**Background**
A university research group studies how people with a below-elbow amputation share control between motors and their own body. It needs a right prosthetic hand with a two-axis wrist, hybrid-powered: motors set the shape of the hand, then the wearer's shoulder harness makes the grip and feels it. The group will build the hands itself for its trials.

**Goals**
- Five grasps: power, tip, lateral, hook and index point.
- Motors shape the fingers within 1 s.
- A tip pinch of 15 N from a harness pull of 150 N, using at most 50 mm of cord travel.
- Hold 0.3 kg in the palm with forearm and hand level.
- Powered wrist: at least ±80° of rotation and ±50° of flexion.
- Moving the wrist must not close the fingers.
- A stop control within the other hand's reach. With power off, the other hand can open the fingers.

**Constraints**
- Ten a year.
- From socket face to straight middle fingertip, at most 375 mm. Palm at most 90 mm wide, thumb excluded.
- At most 950 g, without socket and battery.
- The socket has a flat end plate with four M5 bolts on a 60 mm circle and a 12 mm central hole for leads. It holds the battery, two muscle sensors and the grasp selector.
- Supply 7.4 V; peak draw 44 W.
- Dry indoor use. The mechanism may stay uncovered on the back of the hand, so that it can be watched and adjusted.
- The maker is a university workshop with manual and CNC machine tools, several kinds of 3D printer and a welding bench. It can order castings, mouldings, springs, cut or formed sheet, gears, circuit boards and standard parts.

# The design

**What the loads ask**

Three loads size the hand. The harness pulls 150 N, and it may pull while a single finger meets the object, so every finger's tendon path must stand all that the harness can put on it. A pinch closes within the hand and does not load the wrist. The wrist carries only weight: 0.3 kg at 130 mm from the flexion axis is 0.38 N m. I estimate the hand beyond that axis at 425 g with its centre 115 mm out, another 0.48 N m. The flexion drive must therefore hold about 0.9 N m continuously.

**One motor for four fingers**

A motor for each finger is the obvious layout. Four 20 mm gearmotors side by side take 80 mm of a palm that may be 90 mm wide, and weigh about 200 g. Each would also need its own way of letting the harness take over.

The five grasps need less. The index must move with the other three fingers or stay straight while they curl. Two sliding bars do this: the front one holds the index tendon, the rear one the other three. One gearmotor lies along the palm and turns two cross shafts in opposite senses through three mitre gears. Each pulley draws a brass nipple against a dog under one bar. Forward, the index dog is pushed and its nose pushes the other dog, so all four fingers close. Backward, the rear bar moves alone, which gives the index point.

The cord winds at a radius of 6.65 mm. The motor's rated 0.22 N m gives 0.22 / 0.00665 = 33 N, against an estimated 30 N for return springs and drag. At 320°/s the cord runs at 37 mm/s, so the 17 mm stroke takes 0.46 s. From index point straight to a fist the motor turns through both strokes, 293°, which takes 0.92 s. This sets the gearbox at 195:1: with 313:1 the motor would pull with 53 N, but at 200°/s it would need 1.5 s.

**Letting the harness take over**

The nipples only push, so the harness can draw the dogs away from them without turning the motor. The wearer has one cord for thumb and fingers. It passes round a sheave on a lever under the palm, then runs on as the thumb's tendon, so both share its pull.

The sheave sits 25 mm from the pivot and the pin that pushes the index dog at 40 mm. The lever takes 7 N m. With the hand open the pin's arm is 37 mm, so it pushes with up to 190 N. The lever's 25° of swing uses up to 22 mm of cord, and the thumb's full bend about 17 mm, 39 mm in all. With the pin also at 25 mm the force would be greater, but the cord would need up to 34 + 17 = 51 mm, more than the 50 mm allowed.

The pin stands above the lever and the sheave below, so the lever twists as well as bends. I estimate 230 MPa and choose 7075-T6.

In an index pinch the pin pushes up to 15 mm to one side of the tendon: 190 N × 14.7 mm = 2.8 N m, or 1.4 N m on each guide block. The index bar therefore runs on long MGN5 blocks rated at 2.3 N m. The rear bar has short ones. The little finger alone at full pull would put 190 N × 16 mm / 2 = 1.5 N m on each, above the roughly 1.3 N m that catalogues give for short blocks. The index dog's nose must reach further toward the little finger; how far has to be worked out, since that loads the long blocks more.

**Fingers that close from the base**

Each finger has three hinges on 3 mm pins, a torsion spring at each, and one 1 mm braided tendon. The tendon runs 5.2, 3.4 and 1.8 mm below the pins, so the base closes first and the pad does the pressing. It bends only at 5 mm radius, over steel shoes 3.2 mm wide. Their seats have a 4 mm radius, so the nylon bears 150 / (4 × 3.2) = 11.7 MPa.

The base hinges turn in acetal bushes. The two lugs give 3.4 mm of length: 150 / (4.54 × 3.4) = 9.7 MPa. If one finger takes the lever's full 190 N, these two figures rise to 15 and 12 MPa.

Three tendons share a bar, so a finger that touches first would stop the rest. A balance beam would need room between the bars. Instead each finger's tendon ends in a cup on a spring that gives 3.3 mm.

**A thumb that swings under its own tendon**

The thumb swings through 80° between lateral and opposed grasps. Its tendon enters through a ceramic eyelet on the swing axis, so the cord's pull hardly turns it. A micro servo drives it at 14:26; 0.35 N m at stall becomes 0.65 N m. A clutch on the shaft is set to slip at about 0.7 N m, which protects the gears from a knock. With the thumb straight, 95 mm from the axis, the peak of 0.6 N m resists only 6 N sideways.

**A wrist in 136 mm**

Both axes use the same mini servo, rated at 1 N m with a 2 N m stall. Geared-down motors would give more margin, but add length and mass.

The rotation servo's own bearings should not carry the hand. Its spline floats in a coupling that runs in a double-row angular contact bearing only 7 mm wide. The worst rotation load comes with the hand flexed 60° and turned sideways, about 0.8 N m.

The flexion servo lies across a small frame. Its horn drives one arm of a bent yoke, and a ball bearing carries the other.

**Keeping wrist motion out of the grip**

The harness cord crosses the wrist in a sheath. A 70° elbow fixed in the palm wall leads it out past the far side, and it slides in a loop on the socket. Because the sheath ends on the palm, a change in its route should not pull the cord.

Eleven 1 mm wires cross from the hand. They lie in two layers in a clip on the yoke's far arm, then hang in a slack bight under the coupling. An ear on the board's cover grips them, together with the flexion servo's three.

**Making ten a year**

Ten sets do not repay moulds or dies. Finger segments, knuckle block and covers are powder-printed in PA12, which gives the curved tendon channels without cores. Their pin holes are drilled or reamed. Side plates and bars are laser-cut, the yoke is cut and bent, and the palm, blocks and brackets are milled from 6061. Shafts, pulleys and cups are turned.

Servos, gearmotor, mitre gears, guides, bearings, pins and screws are bought.

**Power and stopping**

The drives' peaks add to 1.8 + 1.8 + 0.8 + 1.5 = 5.9 A, or 44 W at 7.4 V. The board stands on the wrist's far side plate, with a red stop button through its cover.

**Assembly and service**

The side plates go on the flange, then the finished wrist slides between them. On the palm tray come the wall, thumb, lever and cover, then guides, bars, pedestals and motor. The finished fingers follow on the knuckle block. Each finger's tendon is drawn to length under its own clamp. Last, the yoke slides over the horn and the pivot is closed. To renew a tendon, the rubber nose lifts out of the fingertip and the cup follows.

**Check against the brief**

Five changes named below are not yet in the model that follows, and all of them hold up its release: a wider nose on the index dog, longer arms for the pinch, lower peaks for the drives, the wrist brakes and a sleeve over the sheath.

- Five grasps: the motions are there, with 17 mm of stroke on each of two bars and 80° of thumb swing. Whether each grasp holds is to be tested.
- Shaping in 1 s: not yet shown. I estimate 0.46 s from the open hand and 293 / 320 = 0.92 s from index point straight to a fist, without the motor's run-up. The motor has only 33 N against the estimated 30 N, so spring force and drag have to be worked out, and force and time tested.
- Pinch of 15 N at 150 N: narrowly missed at the worst posture. I estimate 117 to 153 N of pull; to be tested. The sheave's arm and the thumb's tendon arms must each grow by a tenth, which brings 153 N down to 139 N for 4 of the 11 mm of cord travel to spare. Room for this has to be worked out: with the tendon 0.5 mm deeper, only about 0.2 mm of nylon is left under the ends of the shoes at the thumb's base, and in full opposition the cord has next to no room beside the thumb's carrier. The lever then pushes with up to 209 N, which the index dog's wider nose must allow for.
- Cord travel of 50 mm: about 39 mm, or 43 mm with the longer arms. Whether cord and sheath give less than the other 7 mm at 150 N has to be worked out.
- 0.3 kg held level: too close to call, at an estimated 0.86 to 0.93 N m against 1 N m, depending on the hand's final mass. That mass and its centre have to be worked out, and the servo's heat tested.
- Wrist range: met, ±90° and ±60° against ±80° and ±50°.
- Wrist motion not closing the fingers: to be tested.
- Stop control: met. The button stands on the far side, 52 mm from the socket face, and cuts the motors' supply. Opening by hand turns the motor back through its spur gears; to be tested.
- Length: met, 337 of 375 mm. Palm width: met, 80 of 90 mm.
- Mass: open until the wrist brakes are chosen. Without them I estimate 750 g, against 950 g. Screws and fittings may bring it to 855 g, which takes the flexion load to about 0.93 N m; to be weighed.
- Socket bolts and lead hole: met, with four clearance holes for M5 on a 60 mm circle and a 12 mm hole. The 16 mm bolts only fill flange and nut, so the socket needs bolts longer by its end plate's thickness.
- Supply: missed by a hair. The drives' 43.7 W and about 0.4 W for the logic make just over 44 W at 7.4 V, which leaves nothing for the wrist brakes. The controller must hold the drives' peaks lower.
- Ten a year: met, with no moulds or dies.

Three weak spots remain, of which I accept only the unsealed joints. The wrist has no brake, so it goes limp without power and gives way well above the payload. A held load can then drop, so each axis needs a spring-applied brake with teeth, for at least 0.93 N m in flexion and 0.8 N m in rotation, since friction discs for that are too heavy; both brakes' mass, within the 95 g to spare, and drive peaks low enough to leave room in the 44 W for their release, have to be worked out. No joint is sealed, which is enough for the dry indoor use asked for. The sheath is free between palm and socket loop, and can catch. A sleeve with room for the sheath's bow must cover it there and leave the stop button free; its drag on the wrist, and whether it keeps out of the yoke, are to be tested.

design.py (build123d, millimetres) builds the pieces and their assembly, and ends with product, the parts list, where each made piece names the folder of its shop programs. Its other words: bodies: what moves as one, the first standing still; joins: how the copies of a body hold; joints: a tree, each at 0 in the pose drawn; stops: copies that meet at the end of a range; couples: gears, screws, belts and cables; followers: pushed along until they touch; springs: their two ends; cables: drawn only; order: each copy with the way it comes from, and how far; show: about six seconds of the product at work; stands: false if it is held, hung or bolted down; mounted: what a wall, door or bench holds; yearly: how many are made in a year; spec: the ratings, loads, sizes and flows of such a product; drives: what moves each axis; tools: tool points with their payload. Part 1 of 4:

FILE: design.py
"""Hybrid-powered prosthetic right hand with a two-axis wrist.

A gearmotor sets the fingers through two tendon bars; the wearer's harness cord then makes the grip.
Sizes are measured from the middle of the socket face: -x toward the fingertips, +z out of the back of the hand.
"""
from itertools import count
from math import acos, asin, atan2, cos, degrees, pi, radians, sin, tan
from typing import NamedTuple

from build123d import *


AXIS_HEIGHT = 58.2
PLATE = 3
PRESS, SEAT_TIGHT, BOND_GAP, LEAD_IN, WASHER_T = 0.02, 0.01, 0.04, 0.3, 0.5
X, Y, Z = Vector(1, 0, 0), Vector(0, 1, 0), Vector(0, 0, 1)
SIDES = (-1, 1)
ON_FACE = (Align.CENTER, Align.CENTER, Align.MIN)

# Metric screws; all screws and nuts are set with medium threadlocker.
PITCH = {2: 0.4, 2.5: 0.45, 3: 0.5, 4: 0.7, 5: 0.8}
CLEARANCE = {2: 2.4, 2.5: 2.9, 3: 3.4, 4: 4.3, 5: 5.5}
SUNK_HEAD = 2.24
DRILL_POINT = 0.3

# Socket flange and channel
FLANGE_D, FLANGE_T, FLANGE_HOLE, FLANGE_CHAMFER = 75, 11, 12, 0.5
FLANGE_FLOOR, FLANGE_RIM, FLANGE_BOSS_D = 2.5, 2.5, 11  # the hollow inner face
BOLT_CIRCLE, BOLT_TURN = 60, 24
RIB_Z, RIB_W, RIB_X, RIB_SCREW_X, RIB_GAP = 11, 8, -18.5, -14.6, 13
CHANNEL_X, CHANNEL_HALF, CHANNEL_H = -73, 15, 40
BLOCK_SCREW_X, BLOCK_SCREW_Z = (-66, -53), 6.5
LEAD_HOLE_X, LEAD_HOLE_D, GROMMET_BORE = -16, 12, 7  # both holes pass the plugs, and the slit grommets go in after them

# Control board and its cover on the far side plate
BOARD_X, BOARD_Z, BOARD_L, BOARD_W, BOARD_T, STANDOFF_H = -50, -7.5, 50, 34, 1.6, 4
BOARD_CORNER, BOARD_HOLE_D = 2, 2.7
BOARD_HOLES = [(-9.5, -13.5), (13, -13.5), (-20.5, 4.5), (6, 1)]  # the last two also hold the cover
LOWER_SOCKETS = {"encoder": -18, "motor": -8.4, "flexion": 0.7, "thumb": 10.8, "rotation": 19.9}
REAR_SOCKETS = {"supply": (1.1, 12, 5.8), "sensors": (-11, 9, 3.2)}  # place, and the width and height of the opening
SOCKET_H, STOP_AT, LAMP_AT = 7.4, (-2, 0), (-21, -12)
STOP_BODY, STOP_CAP, STOP_H = 7, 9.6, 12.5
SHELL, SHELL_GAP, LID_TOP, LID_SLOPE, PILLAR_D, LID_RIB = 1.2, 0.4, 11.5, (9.8, 7.8), 5.6, (3, 1.2)
EAR_T, EAR_LEADS, EAR_RIM = 4.6, 24.5, 4

# Fourteen wires cross the wrist: the hand's eleven, in two layers, and the flexion servo's three
WIRE_GAUGE, WIRE_SQUEEZE, WIRE_ROOM, LOOM_ROWS = 1, 0.1, 0.3, 6  # AWG 26, over its insulation
LOOM_W, LOOM_T = LOOM_ROWS * WIRE_GAUGE + WIRE_ROOM, 2 * (WIRE_GAUGE - WIRE_SQUEEZE)


class Servo(NamedTuple):
    """A servo, measured from its output axis at the underside of its lugs."""
    short: float
    long: float
    width: float
    below: float
    lug_t: float
    lug_l: float
    lug_w: float
    case: float
    boss: float
    boss_d: float
    tip: float
    spline_d: float
    spline_teeth: int
    screw: float
    holes: list


WRIST_SERVO = Servo(8.5, 24.5, 17, 22, 2.5, 6.5, 14, 7, 8, 11, 11.5, 5.9, 25, 3, [(x, s * 4) for x in (-12, 28) for s in SIDES])
THUMB_SERVO = Servo(6, 17, 12, 16.5, 2, 4.7, 12, 6, 10, 11.6, 13.5, 4.8, 20, 2.5, [(-8.3, 0), (19.3, 0)])
SPLINE_DEPTH, SPLINE_PLAY = 0.3, 0.04

# Wrist rotation
BLOCK_X, BLOCK_HALF_H, BLOCK_WALL, BLOCK_CHEEK, BLOCK_SPARE_X = -73.5, 12.5, 8, 5.5, -58.5
ROTATION_SERVO_X, SERVO_PLATE_Z, SERVO_PLATE_SCREW = -47, (-32, 15), (12.2, 10)
MAIN_BEARING = (10, 19, 7, 12.9)  # 3800, two rows in angular contact: bore, outside, width, inner ring
RETAINER_R, RETAINER_T, SPACER_D, SPACER_T, CLIP_GROOVE, CLIP_T = 11.9, 1.5, 12.4, 5, 8, 1
COUPLING_D, COUPLING_T, COUPLING_SCREW, PILOT_D, PILOT_L = 30, 5, (9, 5), 8, 1.5
ROTATION_RANGE = 90

# Wrist flexion
FLEXION_X, FLEXION_SERVO_Y, FLEXION_RANGE = -94.5, 7, 60
FRAME_BACK, FRAME_HALF, FRAME_Z = 12.5, 18.5, (-15.5, 29.5)
CHEEK_TOP, CHEEK_STEP, CHEEK_NOSE = 24.5, (1, 17.5), (-9.5, 15)
POST_T, POST_X, SERVO_GAP = 4, -8, 0.3
BRIDGE_X, BRIDGE_Y, BRIDGE_SCREW_Y, BRIDGE_POST_TOP = 3, -7, (-4.5, 5), 31
LEDGE_Y, LEDGE_Z, TOP_SCREW_Y = 11.5, 17, 14
FRAME_SPARE_Y, FRAME_SPARE_Z, FRAME_LOW_SPARE = -13.5, (17, 21), (-14.4, -4)
YOKE_HALF, YOKE_H, YOKE_BEND, YOKE_SCREW = 22, 20, 3, (7, 5)  # the brake leaves its corners round
HORN_D, HORN_T, HORN_CIRCLE = 18, 2.5, 13.5
BOSS_D, BOSS_T, BOSS_SPIGOT = 20, 5.5, 14
PIVOT_BEARING, STUB_COLLAR = (5, 11, 5, 6.9), 2  # 685
LEAD_CLIP_X, LEAD_CLIP_Z, LEAD_CLIP_W, LOOM_Z = -21.5, 6.5, 6, -1.5  # the lead clip on the far arm

# Palm wall and tray
WALL_X, WALL_T, WALL_HALF, WALL_TOP, WALL_R = -141, 5, 28, 19.5, 7
APRON_Y, APRON_Z, APRON_STEP, APRON_T = (-35, WALL_HALF), -25, -10.5, 4
WALL_SCREW_Y = (-14, 0, 14)
WALL_POCKETS = [((-12, 12, 8.5, 17.5, 2.5), 3.5), ((-21, 7, -22.5, -12.5, 2.5), 2.5)]  # in its front face: window and depth
TRAY_TOP, TRAY_T = -4.5, 5
TRAY_BOTTOM = TRAY_TOP - TRAY_T
TRAY_EDGE = [(WALL_X, 28.5), (-205, 40), (-237, 37.5)]
LONG_SLOT, RIM_SLOT, THUMB_WINDOW = (-227, -177, -14.5, -5, 2), (-222, -199, 35, 37.8, 1.25), (-203, -187, -28.5, -20.5, 2)
SPARE_HOLES, SPARE_D, EDGE_HOLE = [(-163, -25), (-171, -18.5), (-146, -22.5)], 2, (-192.5, 3)
LEAD_W, LEAD_DEPTH, LEAD_X, LEAD_WINDOW = 4.4, 2.2, -235, (-161, -150, -2.5, 2.5, 1.6)  # the motor's eight wires lie in a groove and drop through a window
LIGHT_WINDOW, GEAR_POCKET, GEAR_POCKET_DEPTH = (-194, -176, 4, 22.5, 3), (-153.5, -148, -38, -20.5, 1.6), 2.4
LIGHT_POCKETS, LIGHT_DEPTH = [(-229, -205, 4, 21, 3), (-222, -206, -29, -17, 3)], 3

# Grip drive
MOTOR_X, MOTOR_Z, MOTOR_D, MOTOR_L, MOTOR_SEAMS = -167.5, 14, 20, 62, (24, 52)
SHAFT_D, FLAT = 4, 0.5
CLAMP_T, CLAMP_R, CLAMP_HALF, CLAMP_EAR, CLAMP_SLIT, PINCH_Y = 6, 12, 17, (3.5, 6), 1.5, 14
CLAMP_ARCH, CLAMP_SCREW_Y = (12, 5), 14.5  # the motor's lead passes under the arch
CROSS_X = -150.5
BEVEL_MODULE, BEVEL_TEETH, BEVEL_FACE, BEVEL_HUB = 0.8, 16, 3, 10
GEAR_BACK, PINION_BACK, HUB_SCREW = 11.5, 16, 2.2
# At the motor's current limit the inner bearing carries 170 N, against a static rating of 430 N.
CROSS_BEARING, BEARING_FLANGE = (5, 13, 4, 7.6), (15, 1)  # F695
# The nut clamps collar, inner rings, spacer and pulley; the pedestal floats between the flanges, so that no clamp force passes the balls
COLLAR_D, COLLAR_T, BEARING_GAP, END_FLOAT = 6.6, 0.9, 1, 0.1
BEARING_Y = GEAR_BACK + COLLAR_T + CROSS_BEARING[2] + BEARING_GAP / 2
PEDESTAL_T = 2 * (CROSS_BEARING[2] - BEARING_FLANGE[1]) + BEARING_GAP - END_FLOAT
PEDESTAL_TOP, PEDESTAL_BROW, PEDESTAL_FRONT, PEDESTAL_SHOULDER = 9, -8, -15.5, 2.5
PEDESTAL_SCREW_X, PEDESTAL_TIE_Z = -11.9, 2
PULLEY_Y = BEARING_Y + BEARING_GAP / 2 + CROSS_BEARING[2]
PULLEY_D, PULLEY_ROOT, PULLEY_W, PULLEY_NOSE, PULLEY_GROOVE, PULLEY_SCREW = 18.5, 12.5, 7, 0.5, (1.5, 3.5), 5
ANCHOR_R, ANCHOR_HOLE, ANCHOR_KNOT = 6.9, 1.2, (2.6, 2.2)
CROSS_SHAFT_Y = (4.6, 31.5)

# Guides (MGN5) and tendon bars. The index bar takes a whole pinch, 1.4 N m on each block, and so runs on long blocks that are rated 2.3 N m.
RAIL_W, RAIL_H, RAIL_PITCH, RAIL_END, RAIL_SEAT = 5, 3.6, 15, 5, 2.8
GUIDE_W, GUIDE_H, GUIDE_SCREW, GUIDE_THREAD, GUIDE_SCREW_SUNK = 12, 6, 4, 1.5, 0.2
GUIDE_L, GUIDE_CAP, GUIDE_X = (19, 16), 3.2, (0, 1.5)  # MGN5H and MGN5C, and how far each stands behind its bar's middle
RAIL_X, RAIL_Y, RAIL_L = -166, 32, 65
BAR_X, BAR_L, BAR_W, BAR_T, BAR_R, BAR_HOLE, BAR_HOLE_D = (-221.2, -204.7), 79, 9, 2, 3, (1.8, -10), 2.5
BAR_Z = TRAY_TOP + GUIDE_H
STROKE = 17  # from the open hand, as drawn, to the fist
GRIP_L, GRIP_W, GRIP_T, GRIP_SCREW = 7, 8, 2, (1.5, 1.85)
GRIP_GROOVE = (1.2, 0.45)  # squeezes the tendon to less than half its height
GRIP_Y = {"index": -23, "middle": -14, "ring": 14, "little": 23}  # the inner two stand far enough out for a key to pass the motor
WAY_Y = GRIP_Y | {"middle": -11.5, "ring": 11.5}  # where the tendons enter the knuckle block
TENDON_D, CORD_D = 1, 0.8  # braided UHMWPE, 1900 N and 900 N
TENDON_Z = BAR_Z + BAR_T + TENDON_D / 2

# Each pulley winds a strand that ends in a nipple: what one winds in, the other pays out. A stretched elastic cord joins the nipples round the knuckle block's heel, and keeps both strands taut.
# Each nipple pushes a dog under one of the bars, and the harness can draw the dogs away from the nipples
LOOP_Y, LOOP_Z, LOOP_X, LOOP_R = PULLEY_Y + sum(PULLEY_GROOVE) / 2, -2.2, -229.3, 2.8
CORD_PIN, CORD_PIN_X, CORD_HOLE = (4, 14), -155, 1.4
NIPPLE_D, NIPPLE_L, NIPPLE_HOLE, NIPPLE_CUP = 3.5, 4, 1, (2.6, 2.4)
DOG_T, DOG_FORK, DOG_REACH, DOG_RELIEF = 3, 5.5, 25.7, 0.4
INDEX_DOG_Y, DOG_TAIL_W, DOG_HOOK_T, DOG_NOSE_Y, DOG_SPIGOT = (-19.8, 18.5), 4.3, 3.5, (-1, 7), 1.2
FINGER_DOG_Y, FINGER_FORK_Y = (-4.5, 21.8), 13
DOG_SCREW_Y, DOG_RECESS = (-1.5, 9, 18.5), (4.8, 2.1)  # the far screw is recessed only so deep that its tip stays under the tendon clamps
HOME_Y, MAGNET, HALL = (15, 4.5), (3, 3), (3, 4, 1.5)  # a magnet in each dog stands over a Hall switch when its bar is home

# The harness cord runs from the wall, round a sheave on a lever under the tray, and on as the thumb's tendon, so that thumb and fingers share its pull.
# The lever's pin rises through the long slot and pushes the index dog close under its bar, nearly level with the tendon
LEVER_AT, LEVER_TOP, LEVER_L, LEVER_W, LEVER_T = (-209.5, 29), -10.6, 40, 11, 3.6
LEVER_PIVOT, LEVER_PIN, PIN_BOSS, LEVER_BUSH, LEVER_FLANGE = (6, 14), (6, 16), 0.8, (8, 8), (12, 1)
SHEAVE_AT, SHEAVE_AXLE, SHEAVE_BEARING, SHEAVE_BOSS = 25, (5, 8), (5, 13, 4, 7.6), (7, 0.3)  # 695
SHEAVE_D, SHEAVE_ROOT, SHEAVE_RIM = 19, 15, 0.8
STOP_PIN, STOP_PIN_AT, ANCHOR_PIN, PEG_AT, PEG_L, ANCHOR_TURN = (4, 10), 22, (3, 14), 12.5, 2, 84
PIN_OPEN_X = LONG_SLOT[0] + LEVER_PIN[0] / 2
LEVER_OPEN, LEVER_SHUT = (degrees(asin((PIN_OPEN_X + pulled - LEVER_AT[0]) / LEVER_L)) - 90 for pulled in (0, STROKE))
HUB_L = LEVER_T + SHEAVE_BOSS[1] + SHEAVE_BEARING[2]
HARNESS_Y, HARNESS_Z = 13, LEVER_TOP - HUB_L + SHEAVE_BEARING[2] / 2

# The sheath is crimped into a rigid elbow that leads it out to the far side, clear of the wrist. Nothing else on the robot holds it
SHEATH_D, ADJUSTER_THREAD, ADJUSTER_OUT, FERRULE = 4, 12, 2.5, (5.5, 8)
ELBOW_R, ELBOW_ANGLE, ELBOW_DROP = 10, 70, 10

# The palm's cover shuts lever, cord, leads and thumb servo in, and carries the pad that things are grasped against
COVER_X, COVER_Y, COVER_NOTCH, COVER_TAPER = (-231.2, -148), (-26, 38), (-202, -17), ((-196, -172), 24)
COVER_Z, COVER_FLOOR, HOOD_X, HOOD_Y, HOOD_Z, HOOD_T = -20.7, 1.6, -182, 15, -30.2, 2.2
COVER_SCREWS, COVER_POST, COVER_CORD_GAP = [(-226, -21), (-225, 25), (-187, 27), (-156, 20)], (-192, -1), 4
PALM_PAD, PALM_WINGS = (-230, -183, -16, 21), (-221.5, -203, -25, 36)


class Knuckle(NamedTuple):
    """A digit's hinge: how far it bends, how far under the pin its tendon runs, where its shoulder stands, how far behind and ahead of the pin the tendon's guides lie, and how far round them their shoes reach."""
    bend: float
    arm: float
    lip: float
    guide: float
    reach: float

    @property
    def slope(self):
        return tan(radians(self.bend / 2))


# Fingers: lengths from hinge to hinge, and to the tip
KNUCKLE_X, KNUCKLE_Z, KNUCKLE_BACK, KNUCKLE_HALF, KNUCKLE_R = -246, 1.5, 15, 38.5, 3
KNUCKLE_SCREW_X, KNUCKLE_SCREW_Y = -234.5, (-34.5, -18.5, 18.5, 34.5)
HEEL, HEEL_HALF = 4.5, 25  # keeps the knuckle block from tipping
FINGERS = {"index": (25, 27, 29), "middle": (35, 27, 29), "ring": (28, 27, 29), "little": (23, 22, 26)}
FINGER_PITCH, FINGER_W, FINGER_H, FINGER_R, CROWN = 18.5, 18, 16, 4, 0.4
FINGER_Y = {name: (k - 1.5) * FINGER_PITCH for k, name in enumerate(FINGERS)}
# The tendon's arms shrink toward the tip as the pad's levers do, so that a finger closes from its base on and presses with its pad
BASE_HINGE, MIDDLE_HINGE, END_HINGE = FINGER_HINGES = Knuckle(90, 5.2, 4, 10.2, 43), Knuckle(90, 3.4, 2, 8.4, 43), Knuckle(70, 1.8, 2, 6.6, 50)
FINGER_POSE, FIST = 5, (80, 67, 33)
HINGE_R, TONGUE_W, HINGE_PLAY = 4.5, 13, 0.3
PIN_D, PIN_RUN, PIN_GRIP, CROSS_PIN, KNURL_L, ROD_POINT = 3, 3.2, 0.05, (2, 16), 2, (1.4, 2)
HINGE_BUSH = (4.54, 3.1)  # through both lugs of each base hinge, which then bear 10 MPa at a pull of 150 N
GROOVE_W, GROOVE_FLOOR = 4.2, 4.2
TENDON_R, TENDON_WAY, TENDON_LANE = 5, (1.6, 1.5), -2.4  # the tendon bends at this radius only, and passes beside the outer springs
KNUCKLE_GUIDES, KNUCKLE_FALL, KNUCKLE_LEDGE = (-16, -4.9), 55, (1.4, 1.8)  # over one round guide and under another
# At every guide the tendon slides on a polished steel shoe, which spreads 150 N to under 12 MPa on the nylon. Between the shoes it runs clear of the floor
SHOE_T, SHOE_W, SHOE_ARC, SHOE_PLAY, FLOOR_GAP, KNUCKLE_SHOES = 0.5, 3.2, 66, 0.2, 0.35, (28, 212)
PAD_BACK, PAD_L, PAD_W, PAD_T, PAD_SEAT = 12, 14, 9, 1.5, 1
NOSE_L, NOSE_DROP, NOSE_FULLNESS, NOSE_ANGLES = 13, 2.5, 0.8, (0, 14, 28, 42, 56, 70, 82)
COIL_OUT, COIL_GAP, CLOSE_GAP, COIL_ROOM, LEG_SLOT = 4.55, 0.05, 0.02, 4.8, (3.2, 4.8)
SLEEVE_D, BASE_SLEEVE_D, SLEEVE_FUNNEL = 7.1, 6.5, 0.5
CROSS_PIN_Z = COIL_OUT + CROSS_PIN[0] / 2
# Each tendon is knotted in a metal cup behind the rubber nose. In the fingers the cup sits on a spring, so that one that meets the thing first lets the others close on
CUP_Z, CUP_GIVE, CUP_HEAD, CUP_STEM, CUP_HOLE, CUP_KNOT, CUP_PLAY = -1.4, 3.3, (7.7, 1.5), (4.2, 3.5), 1.3, (3, 3.2), 0.3
TIP_SPRING = {"wire": 1, "outer": 6.5, "active_coils": 4.5, "free_length": 11.8, "fitted_length": 11.5}
BUMPER_D, BUMPER_H, BUMPER_STEM = 9, 2.5, 1.8
BUMPER_NECK, BUMPER_BARB = 1, 8.6

# Thumb
SWING_Y, SWING_Z, THUMB_X, SWING_POSE, SWING_LIMITS = -28, -18.5, -178.7, 27, (17, 97)
THUMB_ROOT, THUMB_BASE_L, THUMB_L, THUMB_CROWN, THUMB_POSE, THUMB_HINGES = 23, 16, (45.5, 26.5), 1, (40, 20), (BASE_HINGE, END_HINGE)
CARRIER_T, CARRIER_BAR, FRONT_ARM, REAR_ARM, CARRIER_SCREW_Z = 7, (5, 9), (-16.5, -13), (19, 24), 1.1
# The tendon enters by a ceramic trumpet whose mouth lies on the swing axis, so that its pull does not turn the thumb
EYE_Z, EYE_FACE, EYE_TOP, EYELET_D, EYELET_HEAD, EYELET_BORE, EYELET_R = -BASE_HINGE.arm, 3, 4.5, 3.4, (7, 2.6), 1.4, 2.6
HANGER_Y, HANGER_T, HANGER_SCREW_X, HANGER_SCREW_Y, HANGER_END = (-4.5, 7), 4, (-180.5, -171), -25.5, -168
HANGER_WAIST, HEEL_R = (4.5, 3), 2.9  # the hanger's lug and the carrier's heel keep clear of the harness cord at every swing
THUMB_PIN, THUMB_BUSH, BUSH_D, BUSH_FLANGE, BUSH_BARB = (3, 8), (3, 5, 4), 6, (12, 1), (6.4, 1)
SPUR_MODULE, PINION_TEETH, SECTOR_TEETH, SPUR_SHIFT, SPUR_BACKLASH = 0.8, 14, 26, 0.3, 0.06
SPUR_W, SECTOR_HUB, SECTOR_GAPS = 3, (9, 6.5), (4, 13)
# Overload clutch: the sector turns freely on its shaft, and six disc springs press its vee onto a cross pin with 147 N. It lets go at 0.7 N m,
# a little over the servo's stall, and clicks in again when the thumb is pushed back
CLUTCH_PIN, CLUTCH_VEE = (1.5, 8), 0.65
DISC, DISC_FREE, DISC_FITTED, DISCS = (8, 4.2, 0.4), 0.6, 0.5, 6  # DIN 2093 A 8
THUMB_SERVO_X, SADDLE_T, SADDLE_FLOOR = -162.5, 5, 2.3
THUMB_SERVO_Y = SWING_Y + SPUR_MODULE * (PINION_TEETH + SECTOR_TEETH) / 2


class Spring(NamedTuple):
    """A torsion spring: its two legs, the angle at which they sit, its wire and whole turns, and how far it is wound up there."""
    back: float
    ahead: float
    angle: float
    wire: float
    coils: int
    wound: float
    outside: float = COIL_OUT
    gap: float = COIL_GAP

    @property
    def r(self):
        return self.outside - self.wire / 2

    @property
    def pitch(self):
        return self.wire + self.gap

    @property
    def half(self):
        return self.pitch * (self.coils + self.angle / 360) / 2


# Return springs. From straight to bent: knuckle 18 to 31 N mm, finger 13 to 32, thumb base 14 to 86, thumb end 16 to 46; lever 29 to 41.
# The thumb's are the stiffer, since they stand against those of four fingers.
LEVER_COIL, LEVER_WIRE = 6.65, 0.8
LEG_SKEW = degrees(acos((LEVER_COIL + ANCHOR_PIN[0] / 2) / PEG_AT))
SPRINGS = {
    "knuckle": Spring(9, 19, FINGER_POSE, 0.7, 10, 125),
    "finger": Spring(15.5, 15.5, FINGER_POSE, 0.7, 7, 65),
    "long": Spring(19, 15.5, FINGER_POSE, 0.7, 7, 65),
    "thumb base": Spring(11, 24.5, THUMB_POSE[0], 1, 8, 58, gap=CLOSE_GAP),
    "thumb end": Spring(24.5, 14, THUMB_POSE[1], 0.8, 6, 57),
    "lever": Spring(11, 11, 360 - 2 * LEG_SKEW - ANCHOR_TURN, LEVER_WIRE, 3, 60, LEVER_COIL),
}


# ---------------------------------------------------------------- holes and plain features
class Bore(NamedTuple):
    """A hole from the face at which it starts. kind: drilled, reamed or tapped."""
    at: Vector
    along: Vector
    d: float
    depth: float
    kind: str = "drilled"
    through: bool = True
    sink: float = 0

    @property
    def pilot(self):
        return round(self.d - PITCH[self.d], 2) if self.kind == "tapped" else self.d

    @property
    def drilled(self):
        return self.depth + 2 * PITCH[self.d] if self.kind == "tapped" and not self.through else self.depth


def plain(at, along, d, depth):
    return Bore(Vector(at), along, d, depth)


def reamed(at, along, d, depth):
    return Bore(Vector(at), along, d, depth, "reamed", sink=d + 2 * LEAD_IN)


def clear(at, along, screw, depth, sunk=False):
    return Bore(Vector(at), along, CLEARANCE[screw], depth, sink=SUNK_HEAD * screw * sunk)


def dowelled(at, along, dowel, depth):
    return reamed(at, along, round(dowel[0] - PRESS, 2), depth)


def blind(at, along, d, depth):
    return Bore(Vector(at), along, d, depth, through=False)


def tapped(at, along, screw, depth, through=False):
    return Bore(Vector(at), along, screw, depth, "tapped", through)


def drill(*groups):
    for bore in (b for group in groups for b in group):
        mouth = Plane(bore.at, z_dir=bore.along)
        with Locations(mouth):
            Cylinder(bore.d / 2, bore.depth, align=ON_FACE, mode=Mode.SUBTRACT)
            if bore.sink:
                Cone(bore.sink / 2, bore.d / 2, (bore.sink - bore.d) / 2, align=ON_FACE, mode=Mode.SUBTRACT)
            if not bore.through:
                Cylinder(bore.pilot / 2, bore.drilled, align=ON_FACE, mode=Mode.SUBTRACT)
        if not bore.through:
            with Locations(mouth.offset(bore.drilled)):
                Cone(bore.pilot / 2, 0, DRILL_POINT * bore.pilot, align=ON_FACE, mode=Mode.SUBTRACT)


def threads(*groups):
    return [{"male": False, "d": b.d, "pitch": PITCH[b.d], "from": b.at, "to": b.at + b.along * b.depth} for group in groups for b in group if b.kind == "tapped"]


def male_thread(d, z0, z1):
    return [{"male": True, "d": d, "pitch": PITCH[d], "from": [0, 0, z0], "to": [0, 0, z1]}]


def slab(xs, ys, zs, mode=Mode.ADD):
    with Locations((min(xs), min(ys), min(zs))):
        Box(*(abs(b - a) for a, b in (xs, ys, zs)), align=Align.MIN, mode=mode)


def rod(at, along, d, length, mode=Mode.ADD):
    with Locations(Plane(at, z_dir=along)):
        Cylinder(d / 2, length, align=ON_FACE, mode=mode)


def both(half):
    return -half, half


def outline(plane, corners):
    """A sketch through corners (u, v) or (u, v, radius)."""
    with BuildSketch(plane) as sketch:
        with BuildLine():
            Polyline([c[:2] for c in corners], close=True)
        make_face()
        for corner in (c for c in corners if len(c) > 2):
            fillet(sketch.vertices().sort_by_distance((*corner[:2], 0))[0], corner[2])
    return sketch.sketch


def window(x0, x1, y0, y1, r):
    return [(x0, y0, r), (x1, y0, r), (x1, y1, r), (x0, y1, r)]


def turn(profile, mode=Mode.ADD):
    """Revolves (diameter, z) corners about Z."""
    revolve(outline(Plane.XZ, [(d / 2, z) for d, z in profile]), Axis.Z, mode=mode)


def turned(outside, inside=None):
    """A round piece from its outer and inner profiles, both from the low end up."""
    with BuildPart() as piece:
        turn(outside + (inside or [(0, outside[0][1]), (0, outside[-1][1])])[::-1])
    return piece.part


def cut_groove(root, rim, low, high):
    turn([(root, low), (rim, low), (rim, high), (root, high)], Mode.SUBTRACT)


def bore_profile(d, length):
    return [(d + 2 * LEAD_IN, 0), (d, LEAD_IN), (d, length)]


def polar(r, angle):
    return r * cos(radians(angle)), r * sin(radians(angle))


def spline(servo, play=0.0):
    steps = 2 * servo.spline_teeth
    return [polar(servo.spline_d / 2 + play - SPLINE_DEPTH * (k % 2), 360 * k / steps) for k in range(steps)]


def involute_tooth(module, teeth, backlash, shift=0):
    """One tooth as (radius, angle) corners, from root to root."""
    pitch = module * teeth / 2
    base = pitch * cos(radians(20))
    roll = lambda r: tan(acos(min(base / r, 1))) - acos(min(base / r, 1))
    half = lambda r: degrees((module * (pi / 2 + 2 * shift * tan(radians(20))) - backlash) / (2 * pitch) + roll(pitch) - roll(r))
    radii = [pitch + module * (k + shift) for k in (-1.25, -0.6, 0, 0.5, 1)]
    return [(r, -half(r)) for r in radii] + [(r, half(r)) for r in radii[::-1]]


def spur_outline(teeth, shift):
    return [polar(r, a + 360 * k / teeth) for k in range(teeth) for r, a in involute_tooth(SPUR_MODULE, teeth, SPUR_BACKLASH, shift)]


def strip_of(corners, thickness, *holes):
    with BuildPart() as strip:
        extrude(outline(Plane.XY, corners), thickness, dir=Z)
        drill(*holes)
    return strip.part


# ---------------------------------------------------------------- forearm stage
# The bolts stand as delivered; the socket's end plate goes under their heads, on bolts that are longer by its thickness.
FLANGE_BOLTS = [clear((0, *polar(BOLT_CIRCLE / 2, BOLT_TURN + 90 * k)), -X, 5, FLANGE_T) for k in range(4)]
FLANGE_TAPS = [tapped((RIB_SCREW_X, s * CHANNEL_HALF, z), -s * Y, 3, 6) for s in SIDES for z in both(RIB_Z)]


def make_socket_flange():
    with BuildPart() as flange:
        rod((0, 0, 0), -X, FLANGE_D, FLANGE_T)
        chamfer(flange.edges().filter_by(GeomType.CIRCLE), FLANGE_CHAMFER)
        with BuildSketch(Plane.YZ.offset(-FLANGE_T)) as dish:
            Circle(FLANGE_D / 2 - FLANGE_RIM)
            with PolarLocations(BOLT_CIRCLE / 2, 4, BOLT_TURN):
                Circle(FLANGE_BOSS_D / 2, mode=Mode.SUBTRACT)
            fillet([v for v in dish.vertices() if min((Vector(v) - Vector(b.at.Y, b.at.Z)).length for b in FLANGE_BOLTS) < FLANGE_BOSS_D and Vector(v).length > BOLT_CIRCLE / 2 + 2], 3)
        extrude(amount=FLANGE_T - FLANGE_FLOOR, mode=Mode.SUBTRACT)
        for z in both(RIB_Z):
            slab((RIB_X, -FLANGE_FLOOR), both(CHANNEL_HALF), (z - RIB_W / 2, z + RIB_W / 2))
        slab((RIB_X, -FLANGE_T), both(RIB_GAP / 2), both(CHANNEL_H / 2), Mode.SUBTRACT)
        rod((0, 0, 0), -X, FLANGE_HOLE, FLANGE_T, Mode.SUBTRACT)
        drill(FLANGE_BOLTS, FLANGE_TAPS)
    return flange.part


# A side plate lies flat with its outer face up; x as on the forearm.
PLATE_SCREWS = [clear((x, y, PLATE), -Z, 3, PLATE) for x in BLOCK_SCREW_X for y in both(BLOCK_SCREW_Z)]
PLATE_ROOT_SCREWS = [clear((RIB_SCREW_X, y, PLATE), -Z, 3, PLATE, sunk=True) for y in both(RIB_Z)]
STANDOFF_TAPS = [tapped((BOARD_X + x, y - BOARD_Z, PLATE), -Z, 2.5, PLATE, True) for x, y in BOARD_HOLES]


def side_plate(far=False):
    with BuildPart() as plate:
        slab((CHANNEL_X, -FLANGE_FLOOR), both(CHANNEL_H / 2), (0, PLATE))
        drill(PLATE_SCREWS, PLATE_ROOT_SCREWS)
        if far:
            drill(STANDOFF_TAPS, [plain((LEAD_HOLE_X, 0, PLATE), -Z, LEAD_HOLE_D, PLATE)])
    return plate.part


def make_near_plate():
    return side_plate()


def make_far_plate():
    return side_plate(far=True)


BLOCK_L = ROTATION_SERVO_X - BLOCK_X
BLOCK_LIP_D = MAIN_BEARING[1] - 2.5
BLOCK_SEAT = [reamed((0, 0, 0), X, MAIN_BEARING[1], MAIN_BEARING[2])]
BLOCK_SIDE_TAPS = [tapped((x - BLOCK_X, s * CHANNEL_HALF, z), -s * Y, 3, 5.8, x > BLOCK_X + BLOCK_WALL) for s in SIDES for x in BLOCK_SCREW_X for z in both(BLOCK_SCREW_Z)]
BLOCK_REAR_TAPS = [tapped((BLOCK_L, y, z), -X, 2.5, 6) for y in both(SERVO_PLATE_SCREW[0]) for z in both(SERVO_PLATE_SCREW[1])]
BLOCK_SPARE = [blind((BLOCK_SPARE_X - BLOCK_X, CHANNEL_HALF - BLOCK_CHEEK / 2, BLOCK_HALF_H), -Z, SPARE_D, 3)]
RETAINER_TAPS = [tapped((0, *polar(RETAINER_R, a)), X, 3, 5.5) for a in (55, 235)]


def make_bearing_block():
    inner = CHANNEL_HALF - BLOCK_CHEEK
    with BuildPart() as block:
        slab((0, BLOCK_L), both(CHANNEL_HALF), both(BLOCK_HALF_H))
        extrude(outline(Plane.XY, window(BLOCK_WALL, 2 * BLOCK_L, -inner, inner, 4.5)), BLOCK_HALF_H, both=True, mode=Mode.SUBTRACT)
        rod((0, 0, 0), X, BLOCK_LIP_D, BLOCK_WALL + 4.5, Mode.SUBTRACT)
        drill(BLOCK_SEAT, BLOCK_SIDE_TAPS, BLOCK_REAR_TAPS, BLOCK_SPARE, RETAINER_TAPS)
    return block.part


RETAINER_HOLES = [clear((b.at.Y, b.at.Z, 0), Z, 3, RETAINER_T) for b in RETAINER_TAPS] + [plain((0, 0, 0), Z, BLOCK_LIP_D, RETAINER_T)]


def make_bearing_retainer():
    """Covers the block's face, and the bearing's outer ring all round"""
    return strip_of(window(*both(CHANNEL_HALF), *both(BLOCK_HALF_H), 0.5), RETAINER_T, RETAINER_HOLES)


# The servo plate has the servo's own directions: x down the forearm's height, z toward the hand.
SERVO_PLATE_TAPS = [tapped((x, y, 0), -Z, 2.5, PLATE, True) for x, y in WRIST_SERVO.holes]
SERVO_PLATE_SCREWS = [clear((x, y, -PLATE), Z, 2.5, PLATE) for x in both(SERVO_PLATE_SCREW[1]) for y in both(SERVO_PLATE_SCREW[0])]


def make_servo_plate():
    half = WRIST_SERVO.width / 2 + SERVO_GAP
    with BuildPart() as plate:
        extrude(outline(Plane.XY, window(-SERVO_PLATE_Z[1], -SERVO_PLATE_Z[0], *both(CHANNEL_HALF - 0.2), 1)), -PLATE)
        extrude(outline(Plane.XY, window(-WRIST_SERVO.short - SERVO_GAP, WRIST_SERVO.long + SERVO_GAP, -half, half, 1)), -PLATE, mode=Mode.SUBTRACT)
        drill(SERVO_PLATE_TAPS, SERVO_PLATE_SCREWS)
    return plate.part


# The coupling runs along z from the frame's back toward the servo.
COUPLING_X = FLEXION_X + FRAME_BACK
JOURNAL_Z = BLOCK_X - COUPLING_X
CLIP_Z = JOURNAL_Z + MAIN_BEARING[2] + SPACER_T
COUPLING_L = ROTATION_SERVO_X - WRIST_SERVO.boss - 0.3 - COUPLING_X
SOCKET_DEPTH, SOCKET_DRILL = 3.6, 5
COUPLING_PROFILE = [(PILOT_D - 0.65, -PILOT_L), (PILOT_D - 0.05, -PILOT_L + 0.3), (PILOT_D - 0.05, 0), (COUPLING_D - 0.6, 0), (COUPLING_D, 0.3), (COUPLING_D, COUPLING_T - 0.3), (COUPLING_D - 0.6, COUPLING_T),
                    (SPACER_D, COUPLING_T), (SPACER_D, JOURNAL_Z), (MAIN_BEARING[0], JOURNAL_Z), (MAIN_BEARING[0], COUPLING_L - 0.5), (MAIN_BEARING[0] - 1, COUPLING_L)]
COUPLING_TAPS = [tapped((x, y, 0), Z, 2.5, COUPLING_T, True) for x in both(COUPLING_SCREW[1]) for y in both(COUPLING_SCREW[0])]
SOCKET_PILOT = blind((0, 0, COUPLING_L), -Z, WRIST_SERVO.spline_d - 2 * SPLINE_DEPTH, SOCKET_DRILL)


def make_coupling():
    with BuildPart() as coupling:
        add(turned(COUPLING_PROFILE))
        cut_groove(CLIP_GROOVE, COUPLING_D, CLIP_Z, CLIP_Z + CLIP_T + 0.05)
        drill(COUPLING_TAPS, [SOCKET_PILOT])
        extrude(outline(Plane.XY.offset(COUPLING_L), spline(WRIST_SERVO, SPLINE_PLAY)), -SOCKET_DEPTH, mode=Mode.SUBTRACT)  # 25-tooth servo spline
    return coupling.part


def tube(d, bore, length):
    return [(d, 0), (d, length)], [(bore, 0), (bore, length)]


SPACER_RING = tube(SPACER_D, MAIN_BEARING[0] + 0.1, SPACER_T)


def make_spacer_ring():
    return turned(*SPACER_RING)


def make_control_board():
    with BuildPart() as board:
        with BuildSketch():
            RectangleRounded(BOARD_L, BOARD_W, BOARD_CORNER)
            with Locations(BOARD_HOLES):
                Circle(BOARD_HOLE_D / 2, mode=Mode.SUBTRACT)
        extrude(amount=BOARD_T)
    return board.part


LID_X, LID_Y, LID_FOOT = BOARD_L / 2 + SHELL_GAP + SHELL, BOARD_W / 2 + SHELL_GAP + SHELL, 0.2 - STANDOFF_H
LID_SCREWS = [clear((x, y, LID_TOP), -Z, 2.5, LID_TOP - BOARD_T, sunk=True) for x, y in BOARD_HOLES[2:]]
EAR_X, EAR_THROAT = -BOARD_L / 2 + 0.8, 3 * WIRE_GAUGE + WIRE_ROOM
EAR_Z = LID_FOOT + EAR_THROAT + LOOM_W / 2


def lid_section(inset):
    half, top = LID_Y - inset, LID_TOP - inset
    return outline(Plane.YZ, [(-half, LID_FOOT), (-half, top - LID_SLOPE[1] + inset / 2, 2), (LID_SLOPE[0] - half - inset / 2, top, 2), (half, top, 2 - inset), (half, LID_FOOT)])


def make_board_cover():
    """The plugs go in through its windows. Its ear grips the hand's eleven wires, and in the throat through which they go in, the flexion servo's three"""
    ear, (rib_x, rib_y) = Plane.YZ.offset(EAR_X), BOARD_HOLES[-1]
    with BuildPart() as lid:
        extrude(lid_section(0), LID_X, both=True)
        extrude(lid_section(SHELL), LID_X - SHELL, both=True, mode=Mode.SUBTRACT)
        for bore in LID_SCREWS:
            rod(bore.at, -Z, PILLAR_D, bore.depth)
        for xs, ys in (([rib_x + x for x in both(LID_RIB[0] / 2)], (LID_SLOPE[0] - LID_Y, LID_Y - SHELL)), ((rib_x, LID_X), [rib_y + y for y in both(LID_RIB[0] / 2)])):
            slab(xs, ys, (LID_TOP - SHELL - LID_RIB[1], LID_TOP - SHELL / 2))
        extrude(outline(ear, [(LID_Y - SHELL, LID_FOOT), (EAR_LEADS + EAR_RIM, LID_FOOT, 2), (EAR_LEADS + EAR_RIM, LID_TOP, 6), (LID_Y - 4, LID_TOP), (LID_Y - 4, LID_TOP - SHELL), (LID_Y - SHELL, LID_TOP - 3)]), EAR_T, dir=-X)
        slab((-BOARD_L, 0), [EAR_LEADS + y for y in both((WIRE_GAUGE - WIRE_SQUEEZE) / 2)], (LID_FOOT, EAR_Z), Mode.SUBTRACT)
        slab((-BOARD_L, 0), [EAR_LEADS + y for y in both(LOOM_T / 2)], [EAR_Z + z for z in both(LOOM_W / 2)], Mode.SUBTRACT)
        slab(both(-EAR_X), (BOARD_W / 2, LID_Y), (BOARD_T, BOARD_T + SOCKET_H), Mode.SUBTRACT)
        for y, width, height in REAR_SOCKETS.values():
            slab((BOARD_L / 2, LID_X), (y - width / 2, y + width / 2), (BOARD_T - 0.3, BOARD_T + height), Mode.SUBTRACT)
        drill(LID_SCREWS, [plain((*STOP_AT, LID_TOP), -Z, STOP_CAP + 0.8, SHELL), plain((*LAMP_AT, LID_TOP), -Z, 2, LID_TOP - BOARD_T)])
    return lid.part


# ---------------------------------------------------------------- flexion stage, about the flexion axis
FRAME_FACE = FRAME_BACK - PLATE
POST_Y_RANGE = (FLEXION_SERVO_Y - POST_T, FLEXION_SERVO_Y)
BRIDGE_Z = (WRIST_SERVO.long + SERVO_GAP, FRAME_Z[1])
TOP_SCREW = ((BRIDGE_X + FRAME_FACE) / 2, TOP_SCREW_Y)
FRAME_SCREWS = [clear((FRAME_FACE, y, z), X, 2.5, PLATE, sunk=True) for y in both(COUPLING_SCREW[0]) for z in both(COUPLING_SCREW[1])]
FRAME_BRIDGE_SCREWS = [clear((FRAME_BACK, y, sum(BRIDGE_Z) / 2), -X, 2.5, PLATE) for y in BRIDGE_SCREW_Y]
FRAME_SPARES = [plain((FRAME_BACK, y, z), -X, SPARE_D, PLATE) for y, z in [(FRAME_SPARE_Y, z) for z in FRAME_SPARE_Z] + [FRAME_LOW_SPARE]]
FRAME_PILOT = [reamed((FRAME_BACK, 0, 0), -X, PILOT_D, PLATE)]
FRAME_PIVOT_TAP = [tapped((0, -FRAME_HALF, 0), Y, 3, PLATE, True)]
FRAME_POST_TAPS = [tapped((y, FLEXION_SERVO_Y, x), -Y, 2.5, POST_T, True) for x, y in WRIST_SERVO.holes if x < 0]
FRAME_LEDGE_TAP = [tapped((*TOP_SCREW, BRIDGE_Z[0]), -Z, 2.5, BRIDGE_Z[0] - LEDGE_Z, True)]


def cheek_sketch():
    return outline(Plane.XZ.offset(FRAME_HALF), [(FRAME_BACK, FRAME_Z[0]), (FRAME_BACK, CHEEK_TOP), (CHEEK_STEP[0], CHEEK_TOP, 1), (*CHEEK_STEP, 2), (*CHEEK_NOSE, 7), (CHEEK_NOSE[0], FRAME_Z[0], 12)])


def make_flexion_frame():
    with BuildPart() as frame:
        slab((FRAME_FACE, FRAME_BACK), both(FRAME_HALF), FRAME_Z)
        extrude(cheek_sketch(), PLATE, dir=Y)
        slab((POST_X, FRAME_FACE), POST_Y_RANGE, (FRAME_Z[0], -WRIST_SERVO.short - SERVO_GAP))
        slab((BRIDGE_X, FRAME_FACE), (LEDGE_Y, FRAME_HALF), (LEDGE_Z, BRIDGE_Z[0]))
        drill(FRAME_SCREWS, FRAME_BRIDGE_SCREWS, FRAME_SPARES, FRAME_PILOT, FRAME_PIVOT_TAP, FRAME_POST_TAPS, FRAME_LEDGE_TAP)
    return frame.part


BRIDGE_TAPS = [tapped(b.at - X * PLATE, -X, 2.5, FRAME_FACE - BRIDGE_X, True) for b in FRAME_BRIDGE_SCREWS if b.at.Y < 0] + [tapped(b.at - X * PLATE, -X, 2.5, 8) for b in FRAME_BRIDGE_SCREWS if b.at.Y > 0]
BRIDGE_LUG_TAP = [tapped((y, FLEXION_SERVO_Y, x), -Y, 2.5, POST_T, True) for x, y in WRIST_SERVO.holes if x > 0 > y]
BRIDGE_TOP_SCREW = [clear((*TOP_SCREW, BRIDGE_Z[1]), -Z, 2.5, BRIDGE_Z[1] - BRIDGE_Z[0])]


def make_servo_bridge():
    near, slot, root = POST_Y_RANGE[0], FLEXION_SERVO_Y + WRIST_SERVO.lug_t + 0.5, WRIST_SERVO.lug_w / 2 + 0.5
    plan = [(FRAME_FACE, BRIDGE_Y), (FRAME_FACE, FRAME_HALF), (BRIDGE_X, FRAME_HALF), (BRIDGE_X, slot), (root, slot, 1.1), (root, FLEXION_SERVO_Y, 1.1), (POST_X, FLEXION_SERVO_Y), (POST_X, near), (BRIDGE_X, near, 1.5), (BRIDGE_X, BRIDGE_Y)]
    with BuildPart() as bridge:
        extrude(outline(Plane.XY.offset(BRIDGE_Z[0]), plan), BRIDGE_Z[1] - BRIDGE_Z[0], dir=Z)
        slab((POST_X, 0), POST_Y_RANGE, (BRIDGE_Z[1], BRIDGE_POST_TOP))
        drill(BRIDGE_TAPS, BRIDGE_LUG_TAP, BRIDGE_TOP_SCREW)
    return bridge.part


YOKE_WEB = WALL_X + WALL_T - FLEXION_X
YOKE_SCREWS = [clear((YOKE_WEB + PLATE, y, z), -X, 3, PLATE) for y in both(YOKE_SCREW[0]) for z in both(YOKE_SCREW[1])]
HORN_HOLES = [polar(HORN_CIRCLE / 2, 45 + 90 * k) for k in range(4)]
YOKE_HORN_SCREWS = [clear((x, YOKE_HALF, z), -Y, 2.5, PLATE) for x, z in HORN_HOLES]
YOKE_CENTRE = [plain((0, YOKE_HALF, 0), -Y, 6.5, PLATE)]
YOKE_SEAT = [reamed((0, -YOKE_HALF, 0), Y, BOSS_SPIGOT, PLATE)]
YOKE_CLIP_TAP = [tapped((LEAD_CLIP_X, YOKE_HALF, LEAD_CLIP_Z), -Y, 2.5, PLATE, True)]


def make_yoke():
    inner, web = YOKE_HALF - PLATE, YOKE_WEB + PLATE
    plan = [(0, -YOKE_HALF), (0, -inner), (web, -inner, YOKE_BEND), (web, inner, YOKE_BEND), (0, inner), (0, YOKE_HALF), (YOKE_WEB, YOKE_HALF, YOKE_BEND + PLATE), (YOKE_WEB, -YOKE_HALF, YOKE_BEND + PLATE)]
    with BuildPart() as yoke:
        extrude(outline(Plane.XY, plan), YOKE_H / 2, both=True)
        for s in SIDES:
            rod((0, s * inner, 0), s * Y, YOKE_H, PLATE)
        drill(YOKE_SCREWS, YOKE_HORN_SCREWS, YOKE_CENTRE, YOKE_SEAT, YOKE_CLIP_TAP)
    return yoke.part


def make_lead_clip():
    """Pinches the hand's eleven wires against the far arm; its screw is at the origin."""
    middle, half, sides = LEAD_CLIP_Z - LOOM_Z, LOOM_W / 2, both(LEAD_CLIP_W / 2)
    with BuildPart() as clip:
        extrude(outline(Plane.XY, window(*sides, -LEAD_CLIP_W / 2, middle + half + 2, 1)), PLATE)
        extrude(outline(Plane.XY.offset(PLATE), window(*sides, middle - half - 2, middle + half + 2, 1)), LOOM_T / 2)
        slab(both(LEAD_CLIP_W), (middle - half, middle + half), (0, LOOM_T), Mode.SUBTRACT)
        drill([clear((0, 0, 0), Z, 2.5, PLATE)])
    return clip.part


# Boss and stub axle run outward along z from the near arm's inner face and from the cheek. The boss is set in retaining compound.
BOSS_BORE, BOSS_SEAT = PIVOT_BEARING[1] - SEAT_TIGHT, FRAME_HALF + STUB_COLLAR + PIVOT_BEARING[2] - (YOKE_HALF - PLATE)
BOSS_PROFILE = ([(BOSS_SPIGOT - 0.6, 0), (BOSS_SPIGOT - BOND_GAP, 0.5), (BOSS_SPIGOT - BOND_GAP, PLATE), (BOSS_D, PLATE), (BOSS_D, PLATE + BOSS_T - 0.5), (BOSS_D - 1, PLATE + BOSS_T)],
                [(BOSS_BORE + 0.6, 0), (BOSS_BORE, 0.3), (BOSS_BORE, BOSS_SEAT), (8.5, BOSS_SEAT), (8.5, BOSS_SEAT + 0.3), (6.5, BOSS_SEAT + 0.3), (6.5, PLATE + BOSS_T)])
STUB_L = STUB_COLLAR + PIVOT_BEARING[2]
STUB_PROFILE = ([(COLLAR_D, 0), (COLLAR_D, STUB_COLLAR), (PIVOT_BEARING[0], STUB_COLLAR), (PIVOT_BEARING[0], STUB_L - 0.3), (PIVOT_BEARING[0] - 0.4, STUB_L)], [(3.1, 0), (3.1, STUB_L)])

def make_pivot_boss():
    return turned(*BOSS_PROFILE)


def make_stub_axle():
    return turned(*STUB_PROFILE)


# ---------------------------------------------------------------- palm
TRAY_MIDDLE = TRAY_TOP - TRAY_T / 2
WALL_SCREWS = [clear((WALL_T, y, TRAY_MIDDLE), -X, 2.5, WALL_T, sunk=True) for y in WALL_SCREW_Y]
WALL_TIES = [clear((WALL_T, y, PEDESTAL_TIE_Z), -X, 3, WALL_T, sunk=True) for y in both(BEARING_Y)]
WALL_TAPS = [tapped((WALL_T, b.at.Y, b.at.Z), -X, 3, WALL_T, True) for b in YOKE_SCREWS]
WALL_BUSH_SEAT = [reamed((APRON_T, SWING_Y, SWING_Z), -X, BUSH_D, APRON_T)]
WALL_ADJUSTER_HOLE = [clear((APRON_T, HARNESS_Y, HARNESS_Z), -X, 4, APRON_T)]


def make_palm_wall():
    face = [(-WALL_HALF, WALL_TOP, WALL_R), (-WALL_HALF, TRAY_TOP, 4), (APRON_Y[0], APRON_STEP, 2), (APRON_Y[0], APRON_Z, 2), (WALL_HALF, APRON_Z, 2), (WALL_HALF, WALL_TOP, WALL_R)]
    with BuildPart() as wall:
        extrude(outline(Plane.YZ, face), WALL_T, dir=X)
        slab((APRON_T, WALL_T), APRON_Y, (APRON_Z, APRON_STEP), Mode.SUBTRACT)
        for pocket, depth in WALL_POCKETS:
            extrude(outline(Plane.YZ, window(*pocket)), depth, dir=X, mode=Mode.SUBTRACT)
        drill(WALL_SCREWS, WALL_TIES, WALL_TAPS, WALL_BUSH_SEAT, WALL_ADJUSTER_HOLE)
    return wall.part


def rail_holes(length):
    return [-RAIL_END - RAIL_PITCH * k for k in range(int((length - 2 * RAIL_END) // RAIL_PITCH) + 1)]


# The tray's top is z = 0; x and y as on the forearm.
SADDLE_SCREW_X = THUMB_SERVO_X - SADDLE_T / 2
TRAY_RAIL_TAPS = [tapped((RAIL_X + x, y, 0), -Z, 2, TRAY_T, True) for y in both(RAIL_Y) for x in rail_holes(RAIL_L)]
TRAY_M3_TAPS = [tapped((CROSS_X + PEDESTAL_SCREW_X, y, 0), -Z, 3, TRAY_T, True) for y in both(BEARING_Y)]
TRAY_COVER_TAPS = [tapped((x, y, 0), -Z, 2.5, TRAY_T, True) for x, y in COVER_SCREWS]
STOP_PIN_XY = Vector(LEVER_AT) + Vector(STOP_PIN_AT, (LEVER_W + STOP_PIN[0]) / 2).rotate(Axis.Z, LEVER_SHUT)
ANCHOR_XY = Vector(LEVER_AT) + Vector(polar(PEG_AT, LEVER_OPEN + ANCHOR_TURN))
TRAY_DOWELS = [dowelled(Vector(at) - Z * TRAY_T, Z, dowel, TRAY_T) for at, dowel in ((LEVER_AT, LEVER_PIVOT), (STOP_PIN_XY, STOP_PIN), (ANCHOR_XY, ANCHOR_PIN))]
TRAY_SADDLE_SCREWS = [clear((SADDLE_SCREW_X, THUMB_SERVO_Y + x, 0), -Z, 2, TRAY_T, sunk=True) for x, _ in THUMB_SERVO.holes]
TRAY_HANGER_SCREWS = [clear((x, HANGER_SCREW_Y, 0), -Z, 2.5, TRAY_T, sunk=True) for x in HANGER_SCREW_X]
TRAY_CLAMP_SCREWS = [clear((MOTOR_X - CLAMP_T / 2, y, -TRAY_T), Z, 2.5, TRAY_T, sunk=True) for y in both(CLAMP_SCREW_Y)]
TRAY_KNUCKLE_SCREWS = [clear((KNUCKLE_SCREW_X, y, -TRAY_T), Z, 2.5, TRAY_T) for y in KNUCKLE_SCREW_Y]
TRAY_SPARES = [plain((x, y, 0), -Z, SPARE_D, TRAY_T) for x, y in SPARE_HOLES]
TRAY_EDGE_HOLE = [blind((EDGE_HOLE[0], -TRAY_EDGE[1][1], -TRAY_T / 2), Y, SPARE_D, EDGE_HOLE[1])]
TRAY_EDGE_TAPS = [tapped((WALL_X, y, -TRAY_T / 2), -X, 2.5, 6) for y in WALL_SCREW_Y]
LEAD_GROOVE = (LEAD_X, LEAD_WINDOW[0] + LEAD_W, *both(LEAD_W / 2), 1.6)
TRAY_RIM_SLOTS = [(*RIM_SLOT[:2], s * RIM_SLOT[2], s * RIM_SLOT[3], RIM_SLOT[4]) for s in SIDES]
TRAY_WINDOWS = [LONG_SLOT, THUMB_WINDOW, LEAD_WINDOW, LIGHT_WINDOW]
TRAY_POCKETS = [(GEAR_POCKET, GEAR_POCKET_DEPTH)] + [(pocket, LIGHT_DEPTH) for pocket in LIGHT_POCKETS]


def make_palm_tray():
    with BuildPart() as tray:
        with BuildSketch():
            with BuildLine():
                for s in SIDES:
                    ThreePointArc(*[(x, s * y) for x, y in TRAY_EDGE])
                for x, y in TRAY_EDGE[::2]:
                    Line((x, -y), (x, y))
            make_face()
        extrude(amount=TRAY_T, dir=-Z)
        for opening in TRAY_RIM_SLOTS + TRAY_WINDOWS:
            extrude(outline(Plane.XY, window(*opening)), TRAY_T, dir=-Z, mode=Mode.SUBTRACT)
        extrude(outline(Plane.XY, window(*LEAD_GROOVE)), LEAD_DEPTH, dir=-Z, mode=Mode.SUBTRACT)
        for pocket, depth in TRAY_POCKETS:
            extrude(outline(Plane.XY.offset(-TRAY_T), window(*pocket)), depth, dir=Z, mode=Mode.SUBTRACT)
        drill(TRAY_RAIL_TAPS, TRAY_M3_TAPS, TRAY_COVER_TAPS, TRAY_DOWELS, TRAY_SADDLE_SCREWS, TRAY_HANGER_SCREWS, TRAY_CLAMP_SCREWS, TRAY_KNUCKLE_SCREWS, TRAY_SPARES, TRAY_EDGE_TAPS, TRAY_EDGE_HOLE)
    return tray.part


# Motor clamp and pedestal are built about the shafts that they carry.
FOOT_Z = TRAY_TOP - MOTOR_Z
CLAMP_SEAT = [reamed((-CLAMP_T, 0, 0), X, MOTOR_D, CLAMP_T)]
CLAMP_FOOT_TAPS = [tapped((-CLAMP_T / 2, y, FOOT_Z), Z, 2.5, 6) for y in both(CLAMP_SCREW_Y)]
CLAMP_PINCH_SCREW = [clear((-CLAMP_T / 2, PINCH_Y, CLAMP_EAR[1]), -Z, 3, CLAMP_EAR[1])]
CLAMP_PINCH_TAP = [tapped((-CLAMP_T / 2, PINCH_Y, -CLAMP_SLIT / 2), -Z, 3, 6.5)]


def make_motor_clamp():
    with BuildPart() as clamp:
        with BuildSketch(Plane.YZ) as face:
            Circle(CLAMP_R)
            with Locations((0, FOOT_Z)):
                for ear, side in zip(CLAMP_EAR, (Align.MAX, Align.MIN)):
                    Rectangle(CLAMP_HALF, ear - FOOT_Z, align=(side, Align.MIN))
            fillet(face.vertices().filter_by_position(Axis.Y, *CLAMP_EAR).filter_by(lambda v: v.X < PINCH_Y), 1.6)
            Rectangle(CLAMP_HALF, CLAMP_SLIT, align=(Align.MIN, Align.CENTER), mode=Mode.SUBTRACT)
        extrude(amount=-CLAMP_T)
        extrude(outline(Plane.YZ, window(*both(CLAMP_ARCH[0]), FOOT_Z - CLAMP_ARCH[1], FOOT_Z + CLAMP_ARCH[1], 1.6)), CLAMP_T, dir=-X, mode=Mode.SUBTRACT)
        drill(CLAMP_SEAT, CLAMP_FOOT_TAPS, CLAMP_PINCH_SCREW, CLAMP_PINCH_TAP)
    return clamp.part


PEDESTAL_SEATS = [reamed((0, s * PEDESTAL_T / 2, 0), -s * Y, CROSS_BEARING[1], PEDESTAL_T) for s in SIDES]  # H7, a sliding fit
PEDESTAL_SCREW = [clear((PEDESTAL_SCREW_X, 0, PEDESTAL_SHOULDER), -Z, 3, PEDESTAL_SHOULDER - FOOT_Z)]
CORD_PIN_Z = LOOP_Z + (CORD_PIN[0] + CORD_D) / 2
CORD_PIN_SEATS = [dowelled((CORD_PIN_X - CROSS_X, s * PEDESTAL_T / 2, CORD_PIN_Z - MOTOR_Z), -s * Y, CORD_PIN, PEDESTAL_T) for s in SIDES]
PEDESTAL_TAP = [tapped((WALL_X - CROSS_X, 0, PEDESTAL_TIE_Z - MOTOR_Z), -X, 3, 6)]


def make_pedestal():
    back = WALL_X - CROSS_X
    side = [(back, FOOT_Z), (back, PEDESTAL_TOP, 9), (PEDESTAL_BROW, PEDESTAL_TOP, 5), (PEDESTAL_BROW, PEDESTAL_SHOULDER, 1.1), (PEDESTAL_FRONT, PEDESTAL_SHOULDER), (PEDESTAL_FRONT, FOOT_Z)]
    with BuildPart() as pedestal:
        extrude(outline(Plane.XZ, side), PEDESTAL_T / 2, both=True)
        drill(PEDESTAL_SEATS, CORD_PIN_SEATS, PEDESTAL_SCREW, PEDESTAL_TAP)
    return pedestal.part


# The cross shaft runs outward along z from the point where the gears' axes meet; its flats face +x.
THREAD_Y = PULLEY_Y + PULLEY_W - 0.5
CROSS_SHAFT_PROFILE = [(SHAFT_D - 0.63, CROSS_SHAFT_Y[0]), (SHAFT_D - 0.03, CROSS_SHAFT_Y[0] + 0.3), (SHAFT_D - 0.03, GEAR_BACK), (COLLAR_D, GEAR_BACK), (COLLAR_D, GEAR_BACK + COLLAR_T),
                       (CROSS_BEARING[0], GEAR_BACK + COLLAR_T), (CROSS_BEARING[0], CROSS_SHAFT_Y[1] - 0.5), (CROSS_BEARING[0] - 1, CROSS_SHAFT_Y[1])]
CROSS_SHAFT_FLATS = [(SHAFT_D / 2 - FLAT, GEAR_BACK - HUB_SCREW), (CROSS_BEARING[0] / 2 - FLAT, PULLEY_Y + PULLEY_SCREW - 0.5)]
FLAT_L = 4


def file_flats(flats):
    for x, z in flats:
        slab((x, SHAFT_D), both(SHAFT_D), (z - FLAT_L / 2, z + FLAT_L / 2), Mode.SUBTRACT)


def make_cross_shaft():
    with BuildPart() as shaft:
        add(turned(CROSS_SHAFT_PROFILE))
        file_flats(CROSS_SHAFT_FLATS)
    return shaft.part
